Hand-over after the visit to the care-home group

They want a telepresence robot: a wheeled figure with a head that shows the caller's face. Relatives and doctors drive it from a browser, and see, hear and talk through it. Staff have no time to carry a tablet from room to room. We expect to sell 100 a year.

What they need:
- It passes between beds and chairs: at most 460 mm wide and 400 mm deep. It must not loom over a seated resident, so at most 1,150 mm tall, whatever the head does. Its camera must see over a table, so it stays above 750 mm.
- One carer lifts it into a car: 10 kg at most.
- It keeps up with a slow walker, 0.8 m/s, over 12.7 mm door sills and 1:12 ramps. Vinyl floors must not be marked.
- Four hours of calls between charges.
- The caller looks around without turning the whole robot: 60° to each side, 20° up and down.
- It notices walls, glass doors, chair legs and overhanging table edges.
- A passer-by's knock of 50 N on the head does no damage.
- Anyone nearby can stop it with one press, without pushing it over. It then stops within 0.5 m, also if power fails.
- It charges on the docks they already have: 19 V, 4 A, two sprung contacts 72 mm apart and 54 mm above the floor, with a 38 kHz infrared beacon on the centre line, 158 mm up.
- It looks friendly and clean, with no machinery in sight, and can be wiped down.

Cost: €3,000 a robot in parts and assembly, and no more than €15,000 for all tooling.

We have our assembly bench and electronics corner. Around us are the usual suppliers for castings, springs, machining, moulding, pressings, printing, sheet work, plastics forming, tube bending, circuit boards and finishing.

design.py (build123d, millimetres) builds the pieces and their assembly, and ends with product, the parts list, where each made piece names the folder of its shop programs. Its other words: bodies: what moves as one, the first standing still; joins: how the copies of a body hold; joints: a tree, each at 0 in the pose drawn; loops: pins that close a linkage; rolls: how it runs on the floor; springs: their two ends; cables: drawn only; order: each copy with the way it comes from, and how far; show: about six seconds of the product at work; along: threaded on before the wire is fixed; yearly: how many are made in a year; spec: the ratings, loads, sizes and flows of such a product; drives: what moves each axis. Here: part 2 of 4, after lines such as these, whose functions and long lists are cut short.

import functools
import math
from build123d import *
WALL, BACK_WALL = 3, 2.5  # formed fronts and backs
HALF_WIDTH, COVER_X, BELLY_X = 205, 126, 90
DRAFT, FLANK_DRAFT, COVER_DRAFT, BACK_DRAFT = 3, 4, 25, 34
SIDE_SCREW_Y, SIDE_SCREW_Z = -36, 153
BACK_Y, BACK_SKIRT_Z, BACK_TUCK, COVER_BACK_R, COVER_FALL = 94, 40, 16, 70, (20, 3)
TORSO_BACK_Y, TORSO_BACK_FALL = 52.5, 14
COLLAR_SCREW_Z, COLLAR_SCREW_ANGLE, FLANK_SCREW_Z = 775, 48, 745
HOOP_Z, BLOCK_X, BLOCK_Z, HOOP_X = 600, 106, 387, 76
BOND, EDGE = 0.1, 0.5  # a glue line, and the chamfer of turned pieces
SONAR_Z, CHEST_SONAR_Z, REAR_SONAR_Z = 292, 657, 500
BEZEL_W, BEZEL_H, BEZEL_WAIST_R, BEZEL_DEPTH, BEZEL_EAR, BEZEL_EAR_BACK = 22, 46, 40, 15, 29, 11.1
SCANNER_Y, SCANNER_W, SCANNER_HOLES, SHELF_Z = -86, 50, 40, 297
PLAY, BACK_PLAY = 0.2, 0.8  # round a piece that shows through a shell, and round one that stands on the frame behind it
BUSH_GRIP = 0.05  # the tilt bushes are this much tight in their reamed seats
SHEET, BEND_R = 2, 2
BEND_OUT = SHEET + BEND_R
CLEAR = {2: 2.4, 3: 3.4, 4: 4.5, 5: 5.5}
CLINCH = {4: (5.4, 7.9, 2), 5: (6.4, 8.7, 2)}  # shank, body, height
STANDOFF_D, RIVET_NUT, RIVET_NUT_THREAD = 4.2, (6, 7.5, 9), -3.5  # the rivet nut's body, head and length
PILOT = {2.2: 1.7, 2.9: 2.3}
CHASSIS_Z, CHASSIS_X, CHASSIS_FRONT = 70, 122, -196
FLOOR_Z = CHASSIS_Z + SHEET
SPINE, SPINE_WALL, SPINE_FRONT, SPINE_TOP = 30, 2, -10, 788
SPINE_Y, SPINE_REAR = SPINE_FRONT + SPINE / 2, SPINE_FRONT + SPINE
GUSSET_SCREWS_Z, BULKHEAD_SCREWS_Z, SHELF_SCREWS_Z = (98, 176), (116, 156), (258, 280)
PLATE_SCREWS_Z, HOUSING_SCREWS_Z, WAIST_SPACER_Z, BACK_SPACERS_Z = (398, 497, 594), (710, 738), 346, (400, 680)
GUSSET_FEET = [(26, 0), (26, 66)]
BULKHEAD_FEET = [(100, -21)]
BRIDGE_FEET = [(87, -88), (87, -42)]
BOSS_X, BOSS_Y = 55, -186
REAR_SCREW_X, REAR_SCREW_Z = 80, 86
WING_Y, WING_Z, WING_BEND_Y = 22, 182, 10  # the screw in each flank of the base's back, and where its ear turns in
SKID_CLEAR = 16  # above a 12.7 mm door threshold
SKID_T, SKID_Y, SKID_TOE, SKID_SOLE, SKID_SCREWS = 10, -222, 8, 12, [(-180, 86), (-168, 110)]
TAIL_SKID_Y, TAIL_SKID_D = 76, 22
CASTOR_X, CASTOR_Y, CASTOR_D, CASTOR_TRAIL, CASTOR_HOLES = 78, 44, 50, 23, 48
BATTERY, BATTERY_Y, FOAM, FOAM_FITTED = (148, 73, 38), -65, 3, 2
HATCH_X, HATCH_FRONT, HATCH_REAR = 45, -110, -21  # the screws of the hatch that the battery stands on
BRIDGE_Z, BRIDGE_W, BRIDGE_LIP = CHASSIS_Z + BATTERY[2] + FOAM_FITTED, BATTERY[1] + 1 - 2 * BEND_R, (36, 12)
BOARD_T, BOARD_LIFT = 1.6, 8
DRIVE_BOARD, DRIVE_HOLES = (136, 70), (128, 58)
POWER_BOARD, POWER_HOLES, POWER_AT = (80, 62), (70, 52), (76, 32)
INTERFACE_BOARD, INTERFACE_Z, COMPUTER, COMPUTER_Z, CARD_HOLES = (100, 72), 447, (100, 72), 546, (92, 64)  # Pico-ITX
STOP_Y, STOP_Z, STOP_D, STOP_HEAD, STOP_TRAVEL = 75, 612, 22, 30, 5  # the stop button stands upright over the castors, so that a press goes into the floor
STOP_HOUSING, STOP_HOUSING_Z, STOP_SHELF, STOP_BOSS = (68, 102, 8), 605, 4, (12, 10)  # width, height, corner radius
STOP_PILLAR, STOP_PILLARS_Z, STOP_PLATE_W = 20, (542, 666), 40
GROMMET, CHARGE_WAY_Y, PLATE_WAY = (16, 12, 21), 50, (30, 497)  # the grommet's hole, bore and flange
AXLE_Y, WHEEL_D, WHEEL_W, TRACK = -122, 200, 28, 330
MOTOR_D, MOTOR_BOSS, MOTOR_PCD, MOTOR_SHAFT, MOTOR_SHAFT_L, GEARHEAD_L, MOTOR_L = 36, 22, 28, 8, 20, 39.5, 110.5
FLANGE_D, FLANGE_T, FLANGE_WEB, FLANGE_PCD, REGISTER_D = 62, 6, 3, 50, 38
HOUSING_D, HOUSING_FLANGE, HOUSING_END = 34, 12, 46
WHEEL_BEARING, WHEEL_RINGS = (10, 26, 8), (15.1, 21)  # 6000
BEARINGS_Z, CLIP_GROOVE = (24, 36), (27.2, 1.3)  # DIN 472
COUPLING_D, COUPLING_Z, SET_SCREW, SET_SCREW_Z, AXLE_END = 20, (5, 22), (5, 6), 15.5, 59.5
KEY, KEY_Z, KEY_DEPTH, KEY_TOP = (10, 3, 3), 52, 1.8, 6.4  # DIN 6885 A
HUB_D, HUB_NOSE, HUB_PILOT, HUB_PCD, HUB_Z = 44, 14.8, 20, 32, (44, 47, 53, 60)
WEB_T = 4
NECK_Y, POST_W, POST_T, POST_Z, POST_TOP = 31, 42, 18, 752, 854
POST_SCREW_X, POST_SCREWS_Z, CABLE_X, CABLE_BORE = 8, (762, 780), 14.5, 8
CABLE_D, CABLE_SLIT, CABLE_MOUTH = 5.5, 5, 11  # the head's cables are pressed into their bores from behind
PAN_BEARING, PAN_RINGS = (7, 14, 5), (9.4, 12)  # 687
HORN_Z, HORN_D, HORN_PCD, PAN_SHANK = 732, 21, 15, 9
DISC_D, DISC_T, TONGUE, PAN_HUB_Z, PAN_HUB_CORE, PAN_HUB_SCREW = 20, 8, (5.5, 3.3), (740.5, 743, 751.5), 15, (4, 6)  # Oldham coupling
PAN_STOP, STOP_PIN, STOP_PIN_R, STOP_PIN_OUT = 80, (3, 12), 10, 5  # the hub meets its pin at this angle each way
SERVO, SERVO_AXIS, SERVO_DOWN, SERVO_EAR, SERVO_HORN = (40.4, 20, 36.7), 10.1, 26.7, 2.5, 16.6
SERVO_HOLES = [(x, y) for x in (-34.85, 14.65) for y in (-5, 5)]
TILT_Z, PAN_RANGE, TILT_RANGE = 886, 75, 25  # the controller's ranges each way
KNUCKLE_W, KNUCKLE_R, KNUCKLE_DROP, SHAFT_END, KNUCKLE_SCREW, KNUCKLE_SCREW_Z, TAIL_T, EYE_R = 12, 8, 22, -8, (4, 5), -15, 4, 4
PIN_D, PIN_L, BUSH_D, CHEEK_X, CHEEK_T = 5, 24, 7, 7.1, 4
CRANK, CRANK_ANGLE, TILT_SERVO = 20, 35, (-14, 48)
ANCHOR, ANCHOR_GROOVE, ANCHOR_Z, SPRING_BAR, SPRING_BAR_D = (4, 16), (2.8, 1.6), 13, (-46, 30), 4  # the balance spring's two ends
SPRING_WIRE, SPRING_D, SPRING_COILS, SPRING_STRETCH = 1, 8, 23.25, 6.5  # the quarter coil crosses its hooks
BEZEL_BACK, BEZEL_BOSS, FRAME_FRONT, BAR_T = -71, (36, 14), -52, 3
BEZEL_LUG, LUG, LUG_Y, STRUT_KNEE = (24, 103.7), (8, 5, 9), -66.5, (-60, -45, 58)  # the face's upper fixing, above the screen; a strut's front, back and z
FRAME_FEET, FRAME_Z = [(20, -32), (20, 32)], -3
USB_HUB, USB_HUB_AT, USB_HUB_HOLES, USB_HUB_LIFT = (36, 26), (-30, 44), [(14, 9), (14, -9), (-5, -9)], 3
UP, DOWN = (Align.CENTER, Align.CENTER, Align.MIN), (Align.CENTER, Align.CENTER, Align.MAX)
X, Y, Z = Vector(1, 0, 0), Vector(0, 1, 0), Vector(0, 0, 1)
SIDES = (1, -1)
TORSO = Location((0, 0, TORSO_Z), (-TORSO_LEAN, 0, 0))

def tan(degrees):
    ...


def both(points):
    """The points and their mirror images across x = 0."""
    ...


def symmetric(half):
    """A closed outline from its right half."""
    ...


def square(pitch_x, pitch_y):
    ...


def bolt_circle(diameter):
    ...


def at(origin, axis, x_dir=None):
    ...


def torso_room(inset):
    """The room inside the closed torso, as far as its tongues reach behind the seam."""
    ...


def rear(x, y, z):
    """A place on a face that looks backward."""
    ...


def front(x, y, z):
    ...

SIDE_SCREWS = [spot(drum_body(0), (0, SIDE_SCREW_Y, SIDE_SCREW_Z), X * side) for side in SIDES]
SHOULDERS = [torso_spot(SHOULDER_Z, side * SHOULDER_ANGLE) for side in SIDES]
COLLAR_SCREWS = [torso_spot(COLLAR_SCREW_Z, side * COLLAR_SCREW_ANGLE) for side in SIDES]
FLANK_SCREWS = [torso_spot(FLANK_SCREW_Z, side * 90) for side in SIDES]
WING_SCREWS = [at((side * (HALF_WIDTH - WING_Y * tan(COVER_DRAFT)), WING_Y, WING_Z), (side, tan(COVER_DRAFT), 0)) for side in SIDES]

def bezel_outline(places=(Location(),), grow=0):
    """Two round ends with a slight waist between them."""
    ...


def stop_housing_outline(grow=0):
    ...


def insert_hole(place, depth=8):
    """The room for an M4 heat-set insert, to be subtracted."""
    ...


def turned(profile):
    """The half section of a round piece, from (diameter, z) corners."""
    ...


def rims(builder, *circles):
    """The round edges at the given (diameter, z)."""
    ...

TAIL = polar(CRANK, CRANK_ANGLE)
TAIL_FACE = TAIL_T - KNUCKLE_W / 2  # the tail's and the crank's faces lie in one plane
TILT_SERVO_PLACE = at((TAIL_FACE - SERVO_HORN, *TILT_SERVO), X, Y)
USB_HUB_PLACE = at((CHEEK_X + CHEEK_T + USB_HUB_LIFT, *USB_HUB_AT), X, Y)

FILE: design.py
def make_head_frame():
    """Two cheeks for the bushes, which rise to the tilt servo's cradle and the USB hub; a bar for the spring.
    The bezel has a ribbed bar at its foot, and one at its top on two struts."""
    ears = TAIL_FACE - SERVO_HORN + SERVO_EAR
    middle = TILT_SERVO[0] + SERVO_AXIS - SERVO[0] / 2
    (knee_front, knee_back, knee), crown, rib = STRUT_KNEE, BEZEL_LUG[1] + LUG[1] / 2, BEZEL_LUG[1] - 6
    with BuildPart() as frame:
        for side in SIDES:
            with BuildSketch(Plane.YZ.offset(side * CHEEK_X)):
                Polygon((FRAME_FRONT + 2, 4), (FRAME_FEET[0][1] - 6, FRAME_Z), (FRAME_FEET[1][1] + 4, FRAME_Z), (FRAME_FEET[1][1] + 4, 7), (-10, 7), (FRAME_FRONT + 2, 20), align=None)
                Circle(BUSH_D)
                back, top = (4, TILT_SERVO[1] - 12) if side < 0 else (-9, USB_HUB_AT[1] + USB_HUB[1] / 2)
                Polygon((FRAME_FRONT + 2, 18), (-10, 6), (back, 6), (back, top), (FRAME_FRONT + 2, top), align=None)
                Polygon((FRAME_FRONT, BEZEL_BOSS[1]), (knee_back, BEZEL_BOSS[1]), (knee_back, knee), (LUG_Y + 11, rib), (LUG_Y + BAR_T, crown), (LUG_Y, crown), (LUG_Y, rib), (knee_front, knee), align=None)  # strut
            extrude(amount=side * CHEEK_T)
            with BuildSketch(Plane.XY.offset(FRAME_Z)):
                with Locations(*[(side * x, y) for x, y in FRAME_FEET]):
                    Circle(4)
                    with Locations((side * (CHEEK_X + 1 - FRAME_FEET[0][0]) / 2, 0)):
                        Rectangle(FRAME_FEET[0][0] - CHEEK_X - 1, 8)
            extrude(amount=9)
        with BuildSketch(Plane(rear(0, FRAME_FRONT, BEZEL_BOSS[1]))):
            SlotCenterToCenter(2 * BEZEL_BOSS[0], 12)
            with GridLocations(2 * BEZEL_BOSS[0], 0, 2, 1):
                Circle(CLEAR[3] / 2, mode=Mode.SUBTRACT)
        extrude(amount=BAR_T)
        with BuildSketch(Plane.XY.offset(BEZEL_BOSS[1])):
            Polygon(*symmetric([(BEZEL_BOSS[0] - 4, FRAME_FRONT), (BEZEL_BOSS[0] - 4, FRAME_FRONT + BAR_T + 2), (CHEEK_X + CHEEK_T, FRAME_FRONT + 14)]), align=None)
        extrude(amount=BAR_T / 2, both=True)
        with BuildSketch(Plane(rear(0, LUG_Y, BEZEL_LUG[1]))):
            with Locations((0, (rib + crown) / 2 - BEZEL_LUG[1])):
                RectangleRounded(2 * BEZEL_LUG[0] + LUG[0], crown - rib, 1.5)
            with GridLocations(2 * BEZEL_LUG[0], 0, 2, 1):
                Circle(CLEAR[2] / 2, mode=Mode.SUBTRACT)
        extrude(amount=BAR_T)
        with BuildSketch(Plane.XY.offset(rib)):
            Polygon(*symmetric([(BEZEL_LUG[0] + 2, LUG_Y), (BEZEL_LUG[0] + 2, LUG_Y + BAR_T + 1), (CHEEK_X + CHEEK_T, LUG_Y + 11)]), align=None)
        extrude(amount=BAR_T)
        with Locations(rear(0, FRAME_FRONT, BEZEL_BOSS[1])):
            Box(2 * (CHEEK_X + CHEEK_T), 12, 14, align=UP)  # ties the cheeks together
        with Locations(*[at((0, *SPRING_BAR), X * side) for side in SIDES]):
            Cone(SPRING_BAR_D / 2, SPRING_BAR_D / 2 + 1, CHEEK_X + 1, align=UP)  # the hook settles in the waist
        with Locations(*[USB_HUB_PLACE * Pos(*hole) for hole in USB_HUB_HOLES]):
            Cylinder(2.6, USB_HUB_LIFT, align=DOWN)
            Cylinder(PILOT[2.2] / 2, USB_HUB_LIFT + CHEEK_T, align=DOWN, mode=Mode.SUBTRACT)
        with BuildSketch(Plane.YZ.offset(ears)):
            with Locations((middle, TILT_SERVO[1] - 3)):
                RectangleRounded(58, 26, 2)
            with Locations((middle, TILT_SERVO[1] + 1)):
                Rectangle(SERVO[0] + 0.6, SERVO[1] + 2.6, mode=Mode.SUBTRACT)
        extrude(amount=-ears - CHEEK_X)
        with Locations(*[TILT_SERVO_PLACE * Pos(x, y) for x, y in SERVO_HOLES]):
            Cylinder(PILOT[2.9] / 2, 30, mode=Mode.SUBTRACT)
        with Locations(*[(x, y, FRAME_Z) for x, y in both(FRAME_FEET)]):
            Cylinder(PILOT[2.9] / 2, 9, align=UP, mode=Mode.SUBTRACT)
        Cylinder((BUSH_D - BUSH_GRIP) / 2, 40, rotation=(0, 90, 0), mode=Mode.SUBTRACT)
    return frame.part


# ======== Frame: 2 mm aluminium sheet on a tube


def bend(plane, start, end, angle, thickness=SHEET, radius=BEND_R):
    """A bend along the edge from start to end of a sheet that lies on plane, to the edge's left; positive folds up.
    Gives the bend and the plane of its flange, with x from end to start and y away from the bend."""
    a, b = plane.from_local_coords(start), plane.from_local_coords(end)
    along, up = (b - a).normalized(), plane.z_dir
    axis = Axis(a + up * (thickness + radius if angle > 0 else -radius), along * (-1 if angle > 0 else 1))
    edge = Face(Wire.make_polygon([a, b, b + up * thickness, a + up * thickness]))
    corner = Vertex(b).rotate(axis, abs(angle)).center()
    return Solid.revolve(edge, abs(angle), axis), Plane(corner, x_dir=-along, z_dir=up.rotate(axis, abs(angle)))


def flange_holes(plane, points):
    """Points of the piece as they fall on a flange."""
    return [tuple(plane.to_local_coords(Vector(p)))[:2] for p in points]


CASTORS = [Location((side * CASTOR_X, CASTOR_Y, CHASSIS_Z), (0, 0, -90)) for side in SIDES]
CASTOR_SCREWS = [(side * CASTOR_X + x, CASTOR_Y + y) for side in SIDES for x, y in square(CASTOR_HOLES, CASTOR_HOLES)]
FOOT_SCREWS = both(GUSSET_FEET + BULKHEAD_FEET + BRIDGE_FEET)
DRIVES = [at((side * CHASSIS_X, AXLE_Y, WHEEL_D / 2), X * side, Z) for side in SIDES]
DRIVE_BOLTS = [drive * Pos(*p) for drive in DRIVES for p in bolt_circle(FLANGE_PCD)]
SKID_BOLTS = [at((side * CHASSIS_X, y, z), X * side) for side in SIDES for y, z in SKID_SCREWS]
HATCH_SCREWS = [(side * HATCH_X, y) for y in (HATCH_FRONT, HATCH_REAR) for side in SIDES]
POWER_SCREWS = [(POWER_AT[0] + x, POWER_AT[1] + y) for x, y in square(*POWER_HOLES)]
CHASSIS = Pos(0, 0, CHASSIS_Z)
UPRIGHT = front(0, SPINE_FRONT, 0)  # the sheets on the spine's front


def make_chassis():
    side_x, rear_y, nose_y, tail_y = CHASSIS_X - BEND_OUT, BACK_Y - BACK_WALL - BEND_OUT, CHASSIS_FRONT + 4, CASTOR_Y + 34
    nose_x, rear_x = side_x - 12, REAR_SCREW_X + 20
    with BuildPart() as chassis:
        with BuildSketch():
            Polygon(*symmetric([(nose_x, CHASSIS_FRONT), (side_x, nose_y), (side_x, tail_y), (rear_x, rear_y)]), align=None)
            for points, diameter in ((CASTOR_SCREWS, CLINCH[5][0]), (FOOT_SCREWS + HATCH_SCREWS[:2], CLINCH[4][0]), (both([(BOSS_X, BOSS_Y)]) + HATCH_SCREWS[2:], CLEAR[4]), ([(0, TAIL_SKID_Y)], CLEAR[5]),
                                     (POWER_SCREWS, STANDOFF_D)):
                with Locations(*points):
                    Circle(diameter / 2, mode=Mode.SUBTRACT)
            with Locations((0, CHARGE_WAY_Y)):
                Circle(GROMMET[0] / 2, mode=Mode.SUBTRACT)  # for the charging leads
            with Locations((0, BATTERY_Y)):
                RectangleRounded(BATTERY[0] + 2, BATTERY[1] + 2, 2, mode=Mode.SUBTRACT)  # the battery comes out downward
        extrude(amount=SHEET)
        for side, drive in zip(SIDES, DRIVES):
            corner, flange = bend(Plane.XY, *[(side * side_x, nose_y), (side * side_x, tail_y)][::side], 90)
            add(corner)
            on_flange = lambda points: flange_holes(flange, [(0, y, z - CHASSIS_Z) for y, z in points])
            with BuildSketch(flange) as wall:
                Polygon(*on_flange([(nose_y, CHASSIS_Z + BEND_OUT), (tail_y, CHASSIS_Z + BEND_OUT), (tail_y, 96), (AXLE_Y + 62, 96), (AXLE_Y + 26, 134), (AXLE_Y - 26, 134), (nose_y, 120)])[::-side], align=None)
                fillet(wall.vertices().filter_by(lambda v: v.Y > 1), 8)
                with Locations(*on_flange([(AXLE_Y, WHEEL_D / 2)])):
                    Circle(MOTOR_D / 2 + 0.15, mode=Mode.SUBTRACT)
                    with Locations(*bolt_circle(FLANGE_PCD)):
                        Circle(CLINCH[4][0] / 2, mode=Mode.SUBTRACT)
                with Locations(*on_flange(SKID_SCREWS)):
                    Circle(CLINCH[4][0] / 2, mode=Mode.SUBTRACT)
            extrude(amount=SHEET)
        corner, flange = bend(Plane.XY, (rear_x, rear_y), (-rear_x, rear_y), 90)
        add(corner)
        with BuildSketch(flange) as wall:
            Rectangle(2 * rear_x, 22, align=Align.MIN)
            fillet(wall.vertices().group_by(Axis.Y)[-1], 6)
            with Locations(*flange_holes(flange, both([(REAR_SCREW_X, 0, REAR_SCREW_Z - CHASSIS_Z)]))):
                Circle(CLINCH[4][0] / 2, mode=Mode.SUBTRACT)
        extrude(amount=SHEET)
        corner, flange = bend(Plane.XY, (-nose_x, CHASSIS_FRONT), (nose_x, CHASSIS_FRONT), -90)
        add(corner)
        with BuildSketch(flange) as lip:  # stiffens the nose between the skids
            Rectangle(2 * nose_x, 14, align=Align.MIN)
            fillet(lip.vertices().group_by(Axis.Y)[-1], 6)
        extrude(amount=SHEET)
    return chassis.part


def make_battery_hatch():
    front, back = HATCH_FRONT - 6, HATCH_REAR + 6
    with BuildPart() as hatch:
        with BuildSketch():
            with Locations((0, (front + back) / 2)):
                RectangleRounded(BATTERY[0] + 8, back - front, 6)
            with Locations(*HATCH_SCREWS):
                Circle(CLEAR[4] / 2, mode=Mode.SUBTRACT)
        extrude(amount=SHEET)
    return hatch.part


WING_WALL = 1.12 * BACK_WALL * polar(1, COVER_DRAFT)[0]  # the thickness of the back's flanks


def make_bulkhead():
    """Braces the spine sideways, and reaches behind the wheels: a tab on each side holds the shell, an ear the back."""
    foot_x, foot_z, low, high = CHASSIS_X - 10, FLOOR_Z + BEND_OUT, SIDE_SCREW_Z - 15, SIDE_SCREW_Z + 15
    arm_x = HALF_WIDTH - WALL + (SPINE_FRONT - BEND_OUT) * tan(DRAFT) - BEND_OUT / polar(1, DRAFT)[0]
    ear_x, ear_low, ear_high = HALF_WIDTH - 1.12 * BACK_WALL - WING_BEND_Y * tan(COVER_DRAFT) - BEND_OUT, WING_Z - 10, WING_Z + 10
    ear_leg = WING_BEND_Y - SPINE_FRONT - BEND_R - BEND_OUT * tan(COVER_DRAFT / 2)
    with BuildPart() as bulkhead:
        with BuildSketch() as web:
            Polygon(*symmetric([(foot_x, foot_z), (foot_x, 112), (foot_x + 26, low), (arm_x, low), (arm_x, high), (ear_x - 3, high), (ear_x - 3, ear_low), (ear_x, ear_low), (ear_x, ear_high),
                                (ear_x - 16, ear_high), (ear_x - 40, high)]), align=None)
            with Locations(*[(0, z) for z in BULKHEAD_SCREWS_Z]):
                Circle(CLEAR[4] / 2, mode=Mode.SUBTRACT)
            with Locations(*both([(64, 124)])):
                RectangleRounded(68, 56, 10, mode=Mode.SUBTRACT)  # cable ways
        extrude(amount=SHEET)
        corner, flange = bend(Plane.XY, (-foot_x, foot_z), (foot_x, foot_z), 90)
        add(corner)
        with BuildSketch(flange):
            Rectangle(2 * foot_x, 13, align=Align.MIN)
            for points, diameter in ((both(BULKHEAD_FEET), CLEAR[4]), (HATCH_SCREWS[2:], CLINCH[4][0])):
                with Locations(*flange_holes(flange, [(x, 0, SPINE_FRONT - y) for x, y in points])):
                    Circle(diameter / 2, mode=Mode.SUBTRACT)
        extrude(amount=SHEET)
        for side, screw, wing_screw in zip(SIDES, SIDE_SCREWS, WING_SCREWS):
            corner, flange = bend(Plane.XY, *[(side * arm_x, low), (side * arm_x, high)][::side], 90 + DRAFT)
            add(corner)
            with BuildSketch(flange) as tab:
                Rectangle(high - low, 32, align=Align.MIN)
                fillet(tab.vertices().group_by(Axis.Y)[-1], 8)
                with Locations(*flange_holes(flange, [(UPRIGHT.inverse() * screw).position])):
                    Circle(CLINCH[4][0] / 2, mode=Mode.SUBTRACT)
            extrude(amount=SHEET)
            corner, leg = bend(Plane.XY, *[(side * ear_x, ear_low), (side * ear_x, ear_high)][::side], -90)
            add(corner)
            with BuildSketch(leg):
                Rectangle(ear_high - ear_low, ear_leg, align=Align.MIN)
            extrude(amount=SHEET)
            corner, flange = bend(leg, (ear_high - ear_low, ear_leg), (0, ear_leg), -COVER_DRAFT)
            add(corner)
            with BuildSketch(flange) as ear:
                Rectangle(ear_high - ear_low, 21, align=Align.MIN)
                fillet(ear.vertices().group_by(Axis.Y)[-1], 6)
                with Locations(*flange_holes(flange, [(UPRIGHT.inverse() * wing_screw).position])):
                    Circle(CLINCH[4][0] / 2, mode=Mode.SUBTRACT)
            extrude(amount=SHEET)
    return bulkhead.part


GUSSET = at((SPINE / 2, 0, 0), X, Y)


def make_left_gusset():
    start, end, foot_z, top = SPINE_FRONT + 2, GUSSET_FEET[1][1] + 10, FLOOR_Z + BEND_OUT, GUSSET_SCREWS_Z[1] + 12
    with BuildPart() as gusset:
        with BuildSketch() as web:
            Polygon((start, foot_z), (end, foot_z), (end, foot_z + 14), (SPINE_REAR, top), (start, top), align=None)
            fillet(web.vertices().filter_by(lambda v: v.Y > foot_z + 1), 5)
            with Locations(*[(SPINE_Y, z) for z in GUSSET_SCREWS_Z]):
                Circle(CLEAR[4] / 2, mode=Mode.SUBTRACT)
        extrude(amount=SHEET)
        corner, flange = bend(Plane.XY, (start, foot_z), (end, foot_z), 90)
        add(corner)
        with BuildSketch(flange):
            Rectangle(end - start, 14, align=Align.MIN)
            with Locations(*flange_holes(flange, [(y, 0, x - SPINE / 2) for x, y in GUSSET_FEET])):
                Circle(CLEAR[4] / 2, mode=Mode.SUBTRACT)
        extrude(amount=SHEET)
    return gusset.part


def make_right_gusset():
    with BuildPart() as gusset:
        add(make_left_gusset().mirror(Plane.YZ))
    return gusset.part


BRIDGE = Pos(0, BATTERY_Y, BRIDGE_Z)


def make_battery_bridge():
    """Holds the battery down on foam, between two legs and two lips, and carries the drive board."""
    half, leg = BATTERY[0] / 2 + 0.5 - BEND_R, BRIDGE_Z - FLOOR_Z - BEND_R - BEND_OUT
    with BuildPart() as bridge:
        with BuildSketch():
            Rectangle(2 * half, BRIDGE_W)
            with GridLocations(*DRIVE_HOLES, 2, 2):
                Circle(STANDOFF_D / 2, mode=Mode.SUBTRACT)
        extrude(amount=SHEET)
        for side in SIDES:
            corner, wall = bend(Plane.XY, (side * half, -side * BRIDGE_W / 2), (side * half, side * BRIDGE_W / 2), -90)
            add(corner)
            with BuildSketch(wall):
                Rectangle(BRIDGE_W, leg, align=Align.MIN)
            extrude(amount=SHEET)
            corner, foot = bend(wall, (BRIDGE_W, leg), (0, leg), 90)
            add(corner)
            with BuildSketch(foot) as tab:
                Rectangle(BRIDGE_W, 15, align=Align.MIN)
                fillet(tab.vertices().group_by(Axis.Y)[-1], 4)
                with Locations(*flange_holes(foot, [(side * x, y - BATTERY_Y, 0) for x, y in BRIDGE_FEET])):
                    Circle(CLEAR[4] / 2, mode=Mode.SUBTRACT)
            extrude(amount=SHEET)
            corner, lip = bend(Plane.XY, (side * BRIDGE_LIP[0] / 2, side * BRIDGE_W / 2), (-side * BRIDGE_LIP[0] / 2, side * BRIDGE_W / 2), -90)
            add(corner)
            with BuildSketch(lip):
                Rectangle(*BRIDGE_LIP, align=Align.MIN)
            extrude(amount=SHEET)
    return bridge.part


def make_battery_pad():
    with BuildPart() as pad:
        with BuildSketch():
            RectangleRounded(DRIVE_HOLES[0] - 12, BRIDGE_W - 10, 4)
        extrude(amount=FOAM)
    return pad.part


SHELF = Pos(0, 0, SHELF_Z - SHEET)
SCANNER_SCREWS = [(side * SCANNER_HOLES / 2, SCANNER_Y + side * SCANNER_HOLES / 2) for side in SIDES]


def make_scanner_shelf():
    """The scanner is screwed to it on the bench; both then rise into the deck from behind."""
    root, half = SPINE_FRONT - BEND_OUT, 28
    with BuildPart() as shelf:
        with BuildSketch() as plan:
            Polygon(*symmetric([(half, SCANNER_Y - half), (half, root)]), align=None)
            fillet(plan.vertices().filter_by(lambda v: v.Y < root - 1), 6)
            with Locations(*SCANNER_SCREWS):
                Circle(CLEAR[3] / 2, mode=Mode.SUBTRACT)
        extrude(amount=SHEET)
        corner, flange = bend(Plane.XY, (half, root), (-half, root), -90)
        add(corner)
        with BuildSketch(flange) as leg:
            Rectangle(2 * half, 46, align=Align.MIN)
            fillet(leg.vertices().group_by(Axis.Y)[-1], 12)
            with Locations(*flange_holes(flange, [(0, 0, z - SHELF_Z + SHEET) for z in SHELF_SCREWS_Z])):
                Circle(CLINCH[4][0] / 2, mode=Mode.SUBTRACT)
        extrude(amount=SHEET)
    return shelf.part


CARD_SCREWS = [(x, z + y) for z in (INTERFACE_Z, COMPUTER_Z) for x, y in square(*CARD_HOLES)]
TORSO_SCREWS = both([(BLOCK_X, BLOCK_Z), (HOOP_X, HOOP_Z)])


def make_board_plate():
    """Carries computer and interface board; its four arms are the torso's ribs."""
    half, low, high = 58, BLOCK_Z + 17, HOOP_Z - 16
    with BuildPart() as plate:
        with BuildSketch() as web:
            Polygon(*symmetric([(BLOCK_X + 7, BLOCK_Z - 9), (BLOCK_X + 7, BLOCK_Z + 7), (half, low - 3), (half, high + 3), (HOOP_X + 7, HOOP_Z - 7), (HOOP_X + 7, HOOP_Z + 7)]), align=None)
            fillet(web.vertices().filter_by(lambda v: abs(v.X) > half + 1), 4)
            for points, diameter in ((CARD_SCREWS, STANDOFF_D), (both([PLATE_WAY]), GROMMET[0]), (TORSO_SCREWS + [(0, z) for z in PLATE_SCREWS_Z], CLEAR[4])):
                with Locations(*points):
                    Circle(diameter / 2, mode=Mode.SUBTRACT)
        extrude(amount=SHEET)
        for side in SIDES:
            corner, flange = bend(Plane.XY, *[(side * half, low), (side * half, high)][::side], -90)
            add(corner)
            with BuildSketch(flange) as rib:
                Rectangle(high - low, 12, align=Align.MIN)
                fillet(rib.vertices().group_by(Axis.Y)[-1], 4)
            extrude(amount=SHEET)
    return plate.part


STOP_PLATE = rear(0, SPINE_REAR + STOP_PILLAR, 0)
STOP_FACE = STOP_PLATE * Pos(0, STOP_HOUSING_Z, SHEET)  # where the housing stands on the plate
STOP_HOLES = tuple(size - 2 * STOP_HOUSING[2] for size in STOP_HOUSING[:2])

STOP_SCREWS = [STOP_FACE * Pos(*hole) for hole in square(*STOP_HOLES)]


def make_stop_plate():
    """Stands on two pillars behind the spine and carries stop housing and rear sonar, so that the torso's back has no leads. The button's leads pass between its arms."""
    low, high = REAR_SONAR_Z - BEZEL_EAR - 6, STOP_PILLARS_Z[1] + 8
    with BuildPart() as plate:
        with BuildSketch() as web:
            with Locations((0, (low + high) / 2)):
                Rectangle(STOP_PLATE_W, high - low)
            with Locations(*[(0, STOP_HOUSING_Z + side * STOP_HOLES[1] / 2) for side in SIDES]):
                Rectangle(STOP_HOLES[0] + STOP_BOSS[0], STOP_BOSS[0])
            fillet(web.vertices(), 4)
            for points, diameter in (([(x, STOP_HOUSING_Z + z) for x, z in square(*STOP_HOLES)], CLEAR[3]), ([(0, z) for z in STOP_PILLARS_Z], CLEAR[4]),
                                     ([(0, REAR_SONAR_Z + side * BEZEL_EAR) for side in SIDES], CLEAR[2])):
                with Locations(*points):
                    Circle(diameter / 2, mode=Mode.SUBTRACT)
            add(Pos(0, REAR_SONAR_Z) * bezel_outline(grow=PLAY), mode=Mode.SUBTRACT)
        extrude(amount=SHEET)
    return plate.part


def stop_housing_body(inset, shelf):
    with BuildPart() as body:
        extrude(STOP_FACE * stop_housing_outline(-inset), amount=BACK_Y - inset - STOP_FACE.position.Y, dir=Y)
        fillet(body.faces().sort_by(Axis.Y)[-1].edges(), 6 - inset)
        with BuildSketch(Plane.YZ) as step:
            with Locations((TORSO_BACK_Y + EDGE - inset, STOP_Z - shelf)):
                Rectangle(BACK_Y, STOP_HOUSING[1], align=Align.MIN)
            fillet(step.vertices(), 3 + inset)
        extrude(amount=STOP_HOUSING[0], both=True, mode=Mode.SUBTRACT)
    return body.part


def make_stop_housing():
    """A ledge for the stop button, which shows through the torso's back; its upright closes the window that the button passes."""
    with BuildPart() as housing:
        add(stop_housing_body(0, 0))
        chamfer([e for e in housing.faces().filter_by(Plane.XY).sort_by_distance((0, STOP_Y, STOP_Z))[0].edges() if e.center().Y > STOP_Y - 10], 1)
        add(stop_housing_body(BACK_WALL, STOP_SHELF), mode=Mode.SUBTRACT)
        with Locations(*STOP_SCREWS):
            Cylinder(STOP_BOSS[0] / 2, STOP_BOSS[1], align=UP)
            Cylinder(PILOT[2.9] / 2, STOP_BOSS[1] - 1.5, align=UP, mode=Mode.SUBTRACT)
        with Locations((0, STOP_Y, STOP_Z)):
            Cylinder((STOP_D + 0.3) / 2, STOP_SHELF, align=DOWN, mode=Mode.SUBTRACT)  # IEC 60947-5-1 panel hole 22.3
    return housing.part


POST_SCREWS = [front(side * POST_SCREW_X, SPINE_REAR - SPINE_WALL, z) for z in POST_SCREWS_Z for side in SIDES]
SHELF_SCREWS = [rear(0, SPINE_FRONT + SPINE_WALL, z) for z in SHELF_SCREWS_Z]
# The screws of post and shelf sit inside the tube, and go in through its other wall.
KEY_WAYS = [(place * Pos(0, 0, SPINE - SPINE_WALL), diameter) for places, diameter in ((POST_SCREWS, RIVET_NUT[0]), (SHELF_SCREWS, 8)) for place in places]
INNER_HOLES = [(place, CLEAR[size]) for places, size in ((POST_SCREWS, 3), (SHELF_SCREWS, 4)) for place in places]
SHEET_NUTS = [*[front(0, SPINE_FRONT, z) for z in BULKHEAD_SCREWS_Z + PLATE_SCREWS_Z], *[at((side * SPINE / 2, SPINE_Y, z), X * side) for side in SIDES for z in GUSSET_SCREWS_Z]]
SADDLE_NUTS = [front(0, SPINE_FRONT, z) for z in HOUSING_SCREWS_Z]
PILLARS = [rear(0, SPINE_REAR, z) for z in (WAIST_SPACER_Z, *STOP_PILLARS_Z, *BACK_SPACERS_Z)]
SPINE_NUTS = SHEET_NUTS + SADDLE_NUTS + PILLARS


def make_spine():
    with BuildPart() as spine:
        with BuildSketch(Plane.XY.offset(FLOOR_Z)):
            with Locations((0, SPINE_Y)):
                Rectangle(SPINE, SPINE)
                Rectangle(SPINE - 2 * SPINE_WALL, SPINE - 2 * SPINE_WALL, mode=Mode.SUBTRACT)
        extrude(amount=SPINE_TOP - FLOOR_Z)
        with Locations(*SPINE_NUTS):
            CounterSinkHole(RIVET_NUT[0] / 2, RIVET_NUT[1] / 2, SPINE_WALL, 90)
        for place, diameter in KEY_WAYS + INNER_HOLES:
            with Locations(place):
                Cylinder(diameter / 2, SPINE_WALL, align=DOWN, mode=Mode.SUBTRACT)
    return spine.part


def tapped(size, depth, drilled):
    """The room of a blind tapped hole below z = 0, to be subtracted."""
    core = size - {3: 0.5, 4: 0.7, 5: 0.8}[size]
    with BuildPart() as hole:
        revolve(turned([(0, 0), (0, -drilled - core / 2 * tan(31)), (core, -drilled), (core, -depth), (size, -depth), (size, 0)]), Axis.Z)
    return hole.part


def make_skid():
    """A runner under the nose of each wheel cover. It lands at 10 degrees of pitch, before the skirt, and is ramped both ways."""
    back, top, toe = AXLE_Y - FLANGE_D / 2 - 3, SKID_SCREWS[1][1] + 11, SKID_Y - SKID_TOE
    with BuildPart() as skid:
        with BuildSketch() as side:
            Polygon((SKID_Y, SKID_CLEAR), (SKID_Y + SKID_SOLE, SKID_CLEAR), (back, CHASSIS_Z), (back, top), (SKID_SCREWS[0][0], top), (toe, SKID_CLEAR + 3 * SKID_TOE), (toe, SKID_CLEAR + SKID_TOE), align=None)
            fillet(side.vertices(), 8)
            with Locations(*SKID_SCREWS):
                Circle(CLEAR[4] / 2, mode=Mode.SUBTRACT)
        extrude(amount=SKID_T)
    return skid.part


TAIL_SKID_L, TAIL_SKID_EDGE, TAIL_SKID_THREAD = CHASSIS_Z - SKID_CLEAR, 3, (17, 20)


def make_tail_skid():
    """Catches a backward lean while the castors are swung forward."""
    with BuildPart() as skid:
        Cylinder(TAIL_SKID_D / 2, TAIL_SKID_L, align=DOWN)
        chamfer(rims(skid, (TAIL_SKID_D, -TAIL_SKID_L)), TAIL_SKID_EDGE)
        add(tapped(5, *TAIL_SKID_THREAD), mode=Mode.SUBTRACT)
    return skid.part


def board(size, holes):
    with BuildPart() as card:
        with BuildSketch():
            RectangleRounded(*size, 2)
            with GridLocations(*holes, 2, 2):
                Circle(1.6, mode=Mode.SUBTRACT)
        extrude(amount=BOARD_T)
    return card.part


def make_power_board():
    return board(POWER_BOARD, POWER_HOLES)


def make_drive_board():
    return board(DRIVE_BOARD, DRIVE_HOLES)


def make_interface_board():
    return board(INTERFACE_BOARD, CARD_HOLES)


# ======== Wheel drive


FLANGE_BORE = MOTOR_BOSS + 0.05


def make_motor_flange():
    with BuildPart() as flange:
        revolve(turned([(FLANGE_BORE, 0), (FLANGE_D, 0), (FLANGE_D, FLANGE_T), (REGISTER_D, FLANGE_T), (REGISTER_D, FLANGE_WEB), (FLANGE_BORE, FLANGE_WEB)]), Axis.Z)
        chamfer(rims(flange, (FLANGE_D, 0), (FLANGE_D, FLANGE_T), (REGISTER_D, FLANGE_T), (FLANGE_BORE, 0)), EDGE)
        for circle, size in ((MOTOR_PCD, 3), (FLANGE_PCD, 4)):
            with Locations(*bolt_circle(circle)):
                Hole(CLEAR[size] / 2)
    return flange.part


BEARINGS_END = BEARINGS_Z[1] + WHEEL_BEARING[2]
SCREW_ROOM, LIP_D, KEY_HOLE = 35, 22, 6
SPIGOT_D, SPIGOT_Z, SCREW_ROOM_Z = REGISTER_D - 0.04, FLANGE_T - 2, FLANGE_T + 2


def make_bearing_housing():
    spigot, seat, nose = SPIGOT_D, WHEEL_BEARING[1], SPIGOT_Z
    groove = BEARINGS_Z[0] - CLIP_GROOVE[1]
    with BuildPart() as housing:
        revolve(turned([(SCREW_ROOM, nose), (spigot, nose), (spigot, FLANGE_T), (FLANGE_D, FLANGE_T), (FLANGE_D, HOUSING_FLANGE), (HOUSING_D, HOUSING_FLANGE), (HOUSING_D, HOUSING_END),
                        (LIP_D, HOUSING_END), (LIP_D, BEARINGS_END), (seat, BEARINGS_END), (seat, BEARINGS_Z[0]), (CLIP_GROOVE[0], BEARINGS_Z[0]), (CLIP_GROOVE[0], groove), (seat, groove),
                        (seat, SCREW_ROOM_Z), (SCREW_ROOM, SCREW_ROOM_Z)]), Axis.Z)
        chamfer(rims(housing, (spigot, nose), (FLANGE_D, FLANGE_T), (FLANGE_D, HOUSING_FLANGE), (HOUSING_D, HOUSING_END), (seat, SCREW_ROOM_Z)), EDGE)
        with Locations(*bolt_circle(FLANGE_PCD)):
            Hole(CLEAR[4] / 2)
        with Locations(at((0, 0, SET_SCREW_Z), X)):
            Cylinder(KEY_HOLE / 2, HOUSING_D, align=UP, mode=Mode.SUBTRACT)  # the key reaches the set screw here
    return housing.part


AXLE_D, AXLE_THREAD = WHEEL_BEARING[0] + 0.01, (10, 13)  # m5 in the bearings
COUPLING_BORE, SHOULDER_D, CENTRE = MOTOR_SHAFT + 0.02, 13, 0.3


def make_axle():
    near, far = COUPLING_Z
    with BuildPart() as axle:
        revolve(turned([(COUPLING_BORE, near), (COUPLING_D, near), (COUPLING_D, far), (SHOULDER_D, far), (SHOULDER_D, BEARINGS_Z[0]), (AXLE_D, BEARINGS_Z[0]),
                        (AXLE_D, AXLE_END), (0, AXLE_END), (0, far + COUPLING_BORE / 2 * tan(31)), (COUPLING_BORE, far)]), Axis.Z)
        chamfer(rims(axle, (COUPLING_D, near), (COUPLING_BORE, near), (AXLE_D, AXLE_END)), EDGE)
        add(Pos(0, 0, AXLE_END) * tapped(4, *AXLE_THREAD), mode=Mode.SUBTRACT)
        chamfer(rims(axle, (4, AXLE_END)), CENTRE)
        with Locations(at((0, 0, SET_SCREW_Z), X)):
            Cylinder(SET_SCREW[0] / 2, COUPLING_D, align=UP, mode=Mode.SUBTRACT)
        with BuildSketch(Plane(KEY_PLACE)):
            SlotOverall(*KEY[:2])
        extrude(amount=KEY[2], mode=Mode.SUBTRACT)
    return axle.part


KEY_PLACE = at((WHEEL_BEARING[0] / 2 - KEY_DEPTH, 0, KEY_Z), X, Z)


def ring(bore, outside, length, edge=0):
    with BuildPart() as part:
        Cylinder(outside / 2, length, align=UP)
        Hole(bore / 2)
        if edge:
            chamfer(rims(part, (outside, 0), (outside, length)), edge)
    return part.part


SPACER_L = BEARINGS_Z[1] - BEARINGS_Z[0] - WHEEL_BEARING[2]
INNER_SPACER, OUTER_SPACER = (WHEEL_BEARING[0] + 0.2, 14, SPACER_L, 0.3), (LIP_D, WHEEL_BEARING[1] - 0.1, SPACER_L, 0.3)


def make_inner_spacer():
    return ring(*INNER_SPACER)


def make_outer_spacer():
    return ring(*OUTER_SPACER)


END_WASHER = (CLEAR[4], 16, 4, 0.3)


def make_end_washer():
    return ring(*END_WASHER)


HUB_BORE, PILOT_D = WHEEL_BEARING[0] + 0.03, HUB_PILOT - 0.1


def make_hub():
    bore, pilot = HUB_BORE, PILOT_D
    with BuildPart() as hub:
        revolve(turned([(bore, HUB_Z[0]), (HUB_NOSE, HUB_Z[0]), (HUB_NOSE, HUB_Z[1]), (HUB_D, HUB_Z[1]), (HUB_D, HUB_Z[2]), (pilot, HUB_Z[2]), (pilot, HUB_Z[3]), (bore, HUB_Z[3])]), Axis.Z)
        chamfer(rims(hub, (HUB_D, HUB_Z[1]), (HUB_D, HUB_Z[2]), (pilot, HUB_Z[3]), (bore, HUB_Z[0])), EDGE)
        with Locations(*bolt_circle(HUB_PCD)):
            Cylinder(2, HUB_Z[3], align=UP, mode=Mode.SUBTRACT)
        Box(KEY_TOP, KEY[1], HUB_Z[3], align=(Align.MIN, Align.CENTER, Align.MIN), mode=Mode.SUBTRACT)
    return hub.part


# ======== Neck

NECK = Pos(0, NECK_Y, 0)
POST_PAD, POST_THREAD, POST_BORE = NECK_Y - SPINE_REAR, (10, 13), 10
PAN_SEAT_D = PAN_BEARING[1] + 0.02  # room for retaining compound


COUPLING = Rot(0, 0, 45)  # x runs through the horn's two screws, y along the hub's tongue and through the stop pin
STOP_PIN_AT, STOP_PIN_SEAT = (COUPLING * Pos(0, -STOP_PIN_R, POST_Z)).position, (STOP_PIN[0] + 0.02, STOP_PIN[1] - STOP_PIN_OUT)


def make_neck_post():
    """Fixed to the spine. The pan shaft runs in its middle, in a bearing at each end, between two cable bores that are slit at the back."""
    with BuildPart() as post:
        with Locations((0, 0, POST_Z)):
            Box(POST_W, POST_T, POST_TOP - POST_Z, align=UP)
            Box(POST_W, POST_PAD, SPINE_TOP - POST_Z, align=(Align.CENTER, Align.MAX, Align.MIN))  # seat on the spine
            with GridLocations(2 * CABLE_X, 0, 2, 1):
                Box(CABLE_SLIT, POST_T, POST_TOP - POST_Z, align=(Align.CENTER, Align.MIN, Align.MIN), mode=Mode.SUBTRACT)
        with Locations(Pos(0, 0, POST_TOP), at((0, 0, POST_Z), -Z, X)):
            CounterBoreHole(POST_BORE / 2, PAN_SEAT_D / 2, PAN_BEARING[2], POST_TOP - POST_Z)
            with GridLocations(2 * CABLE_X, 0, 2, 1):
                CounterSinkHole(CABLE_BORE / 2, CABLE_MOUTH / 2, POST_TOP - POST_Z, 90)
        chamfer(rims(post, (PAN_SEAT_D, POST_TOP), (PAN_SEAT_D, POST_Z)), EDGE)
        with Locations(STOP_PIN_AT):
            Cylinder(STOP_PIN_SEAT[0] / 2, STOP_PIN_SEAT[1], align=UP, mode=Mode.SUBTRACT)
        add([front(side * POST_SCREW_X, -POST_PAD, z) * tapped(3, *POST_THREAD) for z in POST_SCREWS_Z for side in SIDES], mode=Mode.SUBTRACT)
    return post.part


PAN_SHAFT_D, PAN_FLAT, PAN_FLAT_L = PAN_BEARING[0] - 0.01, 3, 6
PAN_SHOULDERS = (POST_Z + PAN_BEARING[2], POST_TOP - PAN_BEARING[2] - 0.1)  # on the inner rings, with 0.1 of end float
PIN_SEAT, SHAFT_SEAT = PIN_D + 0.02, PAN_BEARING[0] + 0.01
# Where the screws' tips bear: the knuckle's and the hub's on the shaft's flats, the spring anchor's on the tilt pin
KNUCKLE_TIP, PAN_HUB_TIP, ANCHOR_TIP = front(0, -PAN_FLAT, KNUCKLE_SCREW_Z), rear(0, PAN_FLAT, PAN_HUB_Z[1] + 4), Pos(0, 0, PIN_D / 2)


def make_pan_shaft():
    """Hardened, with ground journals; no groove weakens it where the head bends it."""
    foot, top, (low, high) = PAN_HUB_Z[1], TILT_Z + SHAFT_END, PAN_SHOULDERS
    with BuildPart() as shaft:
        revolve(turned([(0, foot), (PAN_SHAFT_D, foot), (PAN_SHAFT_D, low), (PAN_SHANK, low), (PAN_SHANK, high), (PAN_SHAFT_D, high), (PAN_SHAFT_D, top), (0, top)]), Axis.Z)
        chamfer(rims(shaft, (PAN_SHAFT_D, top), (PAN_SHAFT_D, foot)), EDGE)
        with Locations(Pos(0, 0, TILT_Z) * KNUCKLE_TIP, PAN_HUB_TIP):
            Box(10, PAN_FLAT_L, 2, align=UP, mode=Mode.SUBTRACT)
    return shaft.part


GROOVE_W, NOTCH_DEPTH = TONGUE[0] + 0.06, STOP_PIN_OUT + 0.5


def make_coupling_disc():
    """Slides on two screw heads of the horn one way and on the hub's tongue the other, so that the servo need not stand in line with the shaft."""
    with BuildPart() as slider:
        Cylinder(DISC_D / 2, DISC_T, align=UP)
        Box(DISC_D, GROOVE_W, TONGUE[1], align=UP, mode=Mode.SUBTRACT)
        with Locations((0, 0, DISC_T)):
            Box(GROOVE_W, DISC_D, TONGUE[1], align=DOWN, mode=Mode.SUBTRACT)
    return slider.part


def pan_hub_outline():
    """The hub's rim with the notch in which the stop pin stands."""
    half = PAN_STOP + math.degrees(math.asin(STOP_PIN[0] / 2 / STOP_PIN_R))
    with BuildSketch() as outline:
        Circle(HORN_D / 2)
        Polygon((0, 0), *[polar(HORN_D, half * k / 2 - 90) for k in range(-2, 3)], align=None, mode=Mode.SUBTRACT)
        Circle(PAN_HUB_CORE / 2)
        fillet(outline.vertices().filter_by(lambda v: math.hypot(v.X, v.Y) < PAN_HUB_CORE / 2 + 0.1 and abs(v.Y) > 0.01), 2.2)
    return outline.sketch


def make_pan_hub():
    low, floor, top = PAN_HUB_Z
    with BuildPart() as hub:
        with Locations((0, 0, low - TONGUE[1])):
            Cylinder(HORN_D / 2, top - NOTCH_DEPTH - low + TONGUE[1], align=UP)
            with GridLocations(TONGUE[0] + HORN_D, 0, 2, 1):
                Box(HORN_D, HORN_D, TONGUE[1], align=UP, mode=Mode.SUBTRACT)
        extrude(Pos(0, 0, top - NOTCH_DEPTH) * pan_hub_outline(), amount=NOTCH_DEPTH, dir=Z)
        with Locations((0, 0, floor)):
            Cylinder(SHAFT_SEAT / 2, top - floor, align=UP, mode=Mode.SUBTRACT)
        chamfer(rims(hub, (SHAFT_SEAT, top)), EDGE)
        with Locations(COUPLING.inverse() * PAN_HUB_TIP * Pos(0, 0, -PAN_FLAT)):
            Cylinder(PAN_HUB_SCREW[0] / 2, HORN_D, align=UP, mode=Mode.SUBTRACT)
    return hub.part


def knuckle_outline(tail):
    with BuildSketch() as outline:
        with BuildLine():
            stem = Polyline((-KNUCKLE_R, 0), (-KNUCKLE_R, -KNUCKLE_DROP), (KNUCKLE_R, -KNUCKLE_DROP), (KNUCKLE_R, SHAFT_END if tail else 0))
            if tail:
                back = CRANK_ANGLE + math.degrees(math.acos((KNUCKLE_R - EYE_R) / CRANK))
                eye = CenterArc(TAIL, EYE_R, -CRANK_ANGLE, back + CRANK_ANGLE)
                Line(stem @ 1, eye @ 0)
                Line(eye @ 1, polar(KNUCKLE_R, back))
            CenterArc((0, 0), KNUCKLE_R, back if tail else 0, 180 - back if tail else 180)
        make_face()
        if tail:
            fillet(outline.vertices().sort_by_distance(stem @ 1)[0], 6)
    return outline.sketch


def make_tilt_knuckle():
    """On top of the pan shaft: it carries the tilt pin, and its tail anchors the push rod."""
    side = Plane.YZ.offset(-KNUCKLE_W / 2)
    with BuildPart() as knuckle:
        extrude(side * knuckle_outline(False), amount=KNUCKLE_W)
        extrude(side * knuckle_outline(True), amount=TAIL_T)
        with BuildSketch(side):
            Circle(PIN_SEAT / 2)
            with Locations(TAIL):
                Circle(1.5)
        extrude(amount=KNUCKLE_W, mode=Mode.SUBTRACT)
        with Locations((0, 0, SHAFT_END)):
            Cylinder(SHAFT_SEAT / 2, KNUCKLE_DROP, align=DOWN, mode=Mode.SUBTRACT)
        with Locations(front(0, 0, KNUCKLE_SCREW_Z), Location()):
            Cylinder(KNUCKLE_SCREW[0] / 2, KNUCKLE_R + 1, align=UP, mode=Mode.SUBTRACT)
    return knuckle.part


ANCHOR_HOOK = Vector(0, (ANCHOR_GROOVE[0] + SPRING_WIRE) / 2, ANCHOR_Z)
SPRING_WAY = (Vector(0, *SPRING_BAR) - ANCHOR_HOOK).normalized()
SPRING_ENDS = (ANCHOR_HOOK, Vector(0, *SPRING_BAR) + SPRING_WAY * (SPRING_BAR_D + SPRING_WIRE) / 2)  # the hooks' crowns, behind the anchor and before the bar
SPRING_L = (SPRING_ENDS[1] - SPRING_ENDS[0]).length


def make_balance_spring():
    """Pulls between the knuckle's anchor and the head frame, and bears the head's overhang through its whole tilt."""
    return ring(SPRING_D - 2 * SPRING_WIRE, SPRING_D, SPRING_L)


PAN_SERVO = Pos(0, NECK_Y, HORN_Z - SERVO_HORN)
SADDLE_T, WING_T = 4, 3
WING_FRONT = (TORSO * FLANK_SCREWS[0]).position.Y - WING_T / 2


def make_neck_housing():
    """A saddle on the spine, with a seat for the pan servo and a boss behind each screw of the shell; its two wings carry the antennas and seat the back."""
    low, high, seat = HOUSING_SCREWS_Z[0] - 8, HOUSING_SCREWS_Z[1] + 10, HORN_Z - SERVO_HORN
    with BuildPart() as housing:
        with Locations((0, SPINE_FRONT - SADDLE_T, low)):
            Box(SPINE + 2 * SADDLE_T, SPINE + SADDLE_T, high - low, align=(Align.CENTER, Align.MIN, Align.MIN))
        with BuildSketch(Plane.XY.offset(seat)):
            Polygon((-40, SPINE_REAR - 6), (20, SPINE_REAR - 6), (20, NECK_Y + 10), (-40, NECK_Y + 10), align=None)
            with Locations((SERVO_AXIS - SERVO[0] / 2, NECK_Y + 4.5)):
                Rectangle(SERVO[0] + 0.6, SERVO[1] + 11, mode=Mode.SUBTRACT)
        extrude(amount=-10)
        with BuildPart():
            for side, shoulder in zip(SIDES, SHOULDERS):
                root = (TORSO * shoulder * Pos(0, 0, -WALL - 8)).position
                with BuildSketch(Plane.XZ.offset(-root.Y)):
                    Polygon(*[(side * x, z) for x, z in ((SPINE / 2, high - 36), (abs(root.X) + 5, root.Z - 4), (abs(root.X) - 3, root.Z + 5), (SPINE / 2, high))][::side], align=None)
                extrude(amount=3, both=True)
                with Locations(TORSO * shoulder * Pos(0, 0, -WALL)):
                    Cylinder(5, 13, align=DOWN)
                with BuildSketch(Plane.XZ.offset(-WING_FRONT)):
                    Polygon(*[(side * x, z) for x, z in ((SPINE / 2, low), (36, low - 12), (56, low - 12), (80, high - 8), (80, high + 2), (SPINE / 2, high))][::side], align=None)
                extrude(amount=WING_T, dir=Y)
                with Locations((side * 68, WING_FRONT, FLANK_SCREW_Z)):
                    Box(20, 30, 10, align=(Align.CENTER, Align.MIN, Align.CENTER))  # tongue
            with Locations(*[TORSO * place for place in COLLAR_SCREWS + FLANK_SCREWS]):
                Cylinder(3.5, 16, align=DOWN)
            add(TORSO * torso_room(WALL), mode=Mode.INTERSECT)
        add([insert_hole(TORSO * shoulder * Pos(0, 0, -WALL - 1)) for shoulder in SHOULDERS], mode=Mode.SUBTRACT)
        for places, size in ((COLLAR_SCREWS, 2.2), (FLANK_SCREWS, 2.9)):
            with Locations(*[TORSO * place for place in places]):
                Cylinder(PILOT[size] / 2, 12, align=DOWN, mode=Mode.SUBTRACT)
        with Locations((0, SPINE_FRONT, low)):
            Box(SPINE + 0.5, SPINE + 0.5, 100, align=(Align.CENTER, Align.MIN, Align.MIN), mode=Mode.SUBTRACT)
        with Locations(*[front(0, SPINE_FRONT, z) for z in HOUSING_SCREWS_Z]):
            Cylinder(CLEAR[4] / 2, SADDLE_T, align=UP, mode=Mode.SUBTRACT)
        with Locations(*[PAN_SERVO * Pos(x, y) for x, y in SERVO_HOLES]):
            Cylinder(PILOT[2.9] / 2, 10, align=DOWN, mode=Mode.SUBTRACT)
    return housing.part


# ======== Bought: fasteners

BUTTON_HEADS = {3: (5.7, 1.65, 2), 4: (7.6, 2.2, 2.5), 5: (9.5, 2.75, 3)}  # ISO 7380: diameter, height, key
CAP_HEADS = {3: (5.5, 3, 2.5), 4: (7, 4, 3)}  # ISO 4762
PAN_HEADS = {2.2: (4.2, 1.8), 2.9: (5.5, 2.4)}
WASHER = (3.2, 7, 0.5)  # ISO 7089 M3


def hexagon(across_flats, plane=Plane.XY):
    with BuildSketch(plane) as outline:
        RegularPolygon(across_flats / 2, 6, major_radius=False)
    return outline.sketch


@functools.cache
def make_button_screw(size, length):
    head, height, key = BUTTON_HEADS[size]
    with BuildPart() as screw:
        with BuildSketch(Plane.XZ):
            with BuildLine():
                rim = Polyline((0.2 * head, height), (0, height), (0, -length), (size / 2, -length), (size / 2, 0), (head / 2, 0), (head / 2, 0.15 * height))
                RadiusArc(rim @ 1, rim @ 0, -0.6 * head)
            make_face()
        revolve(axis=Axis.Z)
        extrude(hexagon(key, Plane.XY.offset(height)), amount=-0.6 * height, mode=Mode.SUBTRACT)
    return screw.part


@functools.cache
def make_cap_screw(size, length):
    head, height, key = CAP_HEADS[size]
    with BuildPart() as screw:
        Cylinder(head / 2, height, align=UP)
        Cylinder(size / 2, length, align=DOWN)
        extrude(hexagon(key, Plane.XY.offset(height)), amount=-0.55 * height, mode=Mode.SUBTRACT)
    return screw.part


@functools.cache
def make_tapping_screw(size, length):
    head, height = PAN_HEADS[size]
    with BuildPart() as screw:
        revolve(turned([(0, height), (0, -length), (0.2 * size, -length), (size, 0.8 * size - length), (size, 0), (head, 0), (head, 0.6 * height), (0.66 * head, height)]), Axis.Z)
        with Locations((0, 0, height)):
            Box(0.5 * head, 0.12 * head, height, mode=Mode.SUBTRACT)
            Box(0.12 * head, 0.5 * head, height, mode=Mode.SUBTRACT)
    return screw.part


def make_set_screw(size, length):
    with BuildPart() as screw:
        Cylinder(size / 2, length, align=DOWN)
        chamfer(rims(screw, (size, -length)), 0.45)
        extrude(hexagon(size / 2), amount=-1.5, mode=Mode.SUBTRACT)
    return screw.part


def make_nut(size, across_flats, height):
    with BuildPart() as nut:
        extrude(hexagon(across_flats), amount=height)
        Hole(size / 2)
    return nut.part


def make_lock_nut():
    """ISO 10511 M3."""
    with BuildPart() as nut:
        extrude(hexagon(5.5), amount=2.4)
        with Locations((0, 0, 2.4)):
            Cone(2.6, 2.2, 1.6, align=UP)
        Hole(1.5)
    return nut.part


def make_clinch_nut(size):  # without its serrated ring
    shank, body, height = CLINCH[size]
    with BuildPart() as nut:
        revolve(turned([(size, -0.9), (shank, -0.9), (shank, 0), (body, 0), (body, height), (size, height)]), Axis.Z)
    return nut.part


def make_rivet_nut():  # without the bulge that forms behind the wall
    body, head, length = RIVET_NUT
    with BuildPart() as nut:
        revolve(turned([(4, -length), (body, -length), (body, (body - head) / 2), (head, 0), (4.3, 0), (4.3, RIVET_NUT_THREAD), (4, RIVET_NUT_THREAD)]), Axis.Z)
    return nut.part


def make_insert():  # without its knurl
    with BuildPart() as insert:
        Cylinder(2.5, 6, align=DOWN)
        Hole(2)
    return insert.part


STUD_L = 8


def make_pillar(length):
    """Male-female hexagon standoff M4."""
    with BuildPart() as pillar:
        extrude(hexagon(7), amount=length)
        Cylinder(2, STUD_L, align=DOWN)
        with Locations((0, 0, length)):
            Cylinder(2, STUD_L, align=DOWN, mode=Mode.SUBTRACT)
    return pillar.part


def make_rod(diameter, length, align):
    with BuildPart() as rod:
        Cylinder(diameter / 2, length, align=align)
        chamfer(rod.edges().filter_by(GeomType.CIRCLE), diameter / 10)
    return rod.part


def make_key():
    with BuildPart() as key:
        with BuildSketch():
            SlotOverall(*KEY[:2])
        extrude(amount=KEY[2])
    return key.part


def make_circlip():
    """DIN 472, as sprung into its groove."""
    with BuildPart() as clip:
        with BuildSketch():
            Circle(CLIP_GROOVE[0] / 2)
            with Locations((0, -0.5)):
                Circle(CLIP_GROOVE[0] / 2 - 2.3, mode=Mode.SUBTRACT)
            with Locations(*both([(4.7, -10.1)])):
                Circle(2.1)
                Circle(1, mode=Mode.SUBTRACT)
            Rectangle(5.3, CLIP_GROOVE[0], align=(Align.CENTER, Align.MAX), mode=Mode.SUBTRACT)
        extrude(amount=1.2)
    return clip.part


def make_spring_anchor():
    """A threaded post with a groove for the spring's hook; its tip lies on z = 0."""
    size, length = ANCHOR
    with BuildPart() as anchor:
        Cylinder(size / 2, length, align=UP)
        chamfer(rims(anchor, (size, 0), (size, length)), 0.45)
        with Locations((0, 0, ANCHOR_Z - PIN_D / 2)):
            Torus((ANCHOR_GROOVE[0] + ANCHOR_GROOVE[1]) / 2, ANCHOR_GROOVE[1] / 2, mode=Mode.SUBTRACT)
        extrude(hexagon(size / 2, Plane.XY.offset(length)), amount=-2, mode=Mode.SUBTRACT)
    return anchor.part


def make_bush(bore, outside, length):
    """A polymer bush with a flange 1 thick, which lies below z = 0."""
    with BuildPart() as bush:
        revolve(turned([(bore + 0.05, -1), (outside + 4, -1), (outside + 4, 0), (outside, 0), (outside, length), (bore + 0.05, length)]), Axis.Z)
        chamfer(rims(bush, (outside, length)), 0.3)
    return bush.part


def make_grommet():
    """The sheet lies below z = 0."""
    hole, bore, flange = GROMMET
    with BuildPart() as grommet:
        revolve(turned([(bore, 2), (flange, 2), (flange, 0), (hole, 0), (hole, -SHEET), (flange, -SHEET), (flange, -SHEET - 2), (bore, -SHEET - 2)]), Axis.Z)
        fillet(rims(grommet, *[(d, z) for d in (bore, flange) for z in (2, -SHEET - 2)]), 0.8)
    return grommet.part


# ======== Bought: drives and wheels

ENCODER_L, MOTOR_THREAD, MOTOR_JOURNAL, MOTOR_FLAT = 14, 7, 6, 3


def make_gear_motor():
    with BuildPart() as motor:
        revolve(turned([(0, -MOTOR_JOURNAL), (0, ENCODER_L - MOTOR_L), (MOTOR_D - 0.2, ENCODER_L - MOTOR_L), (MOTOR_D - 0.2, -GEARHEAD_L), (MOTOR_D, -GEARHEAD_L), (MOTOR_D, 0), (MOTOR_BOSS, 0),
                        (MOTOR_BOSS, 2.5), (MOTOR_SHAFT + 0.1, 2.5), (MOTOR_SHAFT + 0.1, -MOTOR_JOURNAL)]), Axis.Z)
        with Locations(*bolt_circle(MOTOR_PCD)):
            Cylinder(1.5, MOTOR_THREAD, align=DOWN, mode=Mode.SUBTRACT)
    return motor.part


def make_motor_encoder():
    """Its six-pole socket takes the motor's and the encoder's leads."""
    with BuildPart() as encoder:
        with Locations((0, 0, -MOTOR_L)):
            Cylinder(MOTOR_D / 2 - 1, ENCODER_L, align=UP)
            with Locations((MOTOR_D / 2 - 7, 0, 0)):
                Box(10, 13, 4.5, align=DOWN)
    return encoder.part


def make_motor_shaft():
    with BuildPart() as shaft:
        with Locations((0, 0, MOTOR_SHAFT_L)):
            Cylinder(MOTOR_SHAFT / 2, MOTOR_SHAFT_L + MOTOR_JOURNAL, align=DOWN)
            with Locations((MOTOR_FLAT + 1, 0)):
                Box(2, MOTOR_SHAFT, 15, align=DOWN, mode=Mode.SUBTRACT)
    return shaft.part


WHEEL_FACE, RIM_D = TRACK / 2 - CHASSIS_X + WHEEL_W / 2, 182


def make_wheel():
    inner = WHEEL_FACE - WHEEL_W
    with BuildPart() as wheel:
        revolve(turned([(HUB_PILOT, WHEEL_FACE), (HUB_PILOT, WHEEL_FACE - WEB_T), (RIM_D - 6, WHEEL_FACE - WEB_T), (RIM_D - 5, inner), (RIM_D, inner), (RIM_D, WHEEL_FACE)]), Axis.Z)
        with Locations(*bolt_circle(HUB_PCD)):
            Hole(CLEAR[4] / 2)
        with PolarLocations(57, 6):
            Hole(23)
    return wheel.part


def make_tyre():
    with BuildPart() as tyre:
        with Locations((0, 0, WHEEL_FACE)):
            Cylinder(WHEEL_D / 2, WHEEL_W, align=DOWN)
        fillet(tyre.edges().filter_by(GeomType.CIRCLE), 7)
        Hole(RIM_D / 2)
    return tyre.part


CASTOR_AXLE = at((-CASTOR_TRAIL, 0, CASTOR_D / 2 - CHASSIS_Z), Y)
CASTOR_PLATE, CASTOR_CROWN = 2, -10


def make_castor_plate():
    with BuildPart() as plate:
        with BuildSketch():
            RectangleRounded(60, 60, 5)
            with GridLocations(CASTOR_HOLES, CASTOR_HOLES, 2, 2):
                Circle(3.1, mode=Mode.SUBTRACT)
        extrude(amount=-CASTOR_PLATE)
        revolve(turned([(0, 0), (29, 0), (29, -2), (37, -5.8), (8, -5.8), (8, CASTOR_CROWN - 2.2), (11.6, CASTOR_CROWN - 2.2), (7.2, CASTOR_CROWN - 4), (0, CASTOR_CROWN - 4)]), Axis.Z)  # race and king pin
    return plate.part


def make_castor_fork():
    with BuildPart() as fork:
        with BuildSketch(Plane.XZ):
            Polygon((20, CASTOR_CROWN), (-20, CASTOR_CROWN), (-CASTOR_TRAIL - 8, -52), (-CASTOR_TRAIL + 5, -53), (20, -18), align=None)
        extrude(amount=14.5, both=True)
        with Locations((0, 0, CASTOR_CROWN - 2)):
            Box(80, 25, 60, align=DOWN, mode=Mode.SUBTRACT)
        with Locations((0, 0, CASTOR_CROWN)):
            Cone(20, 18.4, 4, align=UP)
            Cylinder(4.1, 10, mode=Mode.SUBTRACT)
        with Locations(CASTOR_AXLE):
            Cylinder(3, 37)
    return fork.part


def make_castor_wheel():
    with BuildPart() as wheel:
        with Locations(CASTOR_AXLE):
            Cylinder(CASTOR_D / 2, 20)
            fillet(wheel.edges().filter_by(GeomType.CIRCLE), 3.2)
            Cylinder(7.4, 24.6)
            Cylinder(3.1, 30, mode=Mode.SUBTRACT)
    return wheel.part


SPLINE_D, SERVO_COLLAR, HORN_T = 5.9, 11.6, 3.5
SERVO_LEAD = Vector(SERVO_AXIS, 0, 4 - SERVO_DOWN)

def make_servo():
    middle = SERVO_AXIS - SERVO[0] / 2
    with BuildPart() as case:
        with Locations((middle, 0, -SERVO_DOWN)):
            Box(*SERVO, align=UP)
        fillet(case.edges().filter_by(Axis.Z), 1)
        with BuildSketch():
            with Locations((middle, 0)):
                RectangleRounded(54.5, SERVO[1], 1.6)
            with Locations(*SERVO_HOLES):
                Circle(2.2, mode=Mode.SUBTRACT)
        extrude(amount=SERVO_EAR)
        Cylinder(6.5, SERVO_COLLAR, align=UP)
        with Locations((0, 0, SERVO_COLLAR)):
            Cylinder(SPLINE_D / 2 + 0.1, 4, align=DOWN, mode=Mode.SUBTRACT)
    return case.part
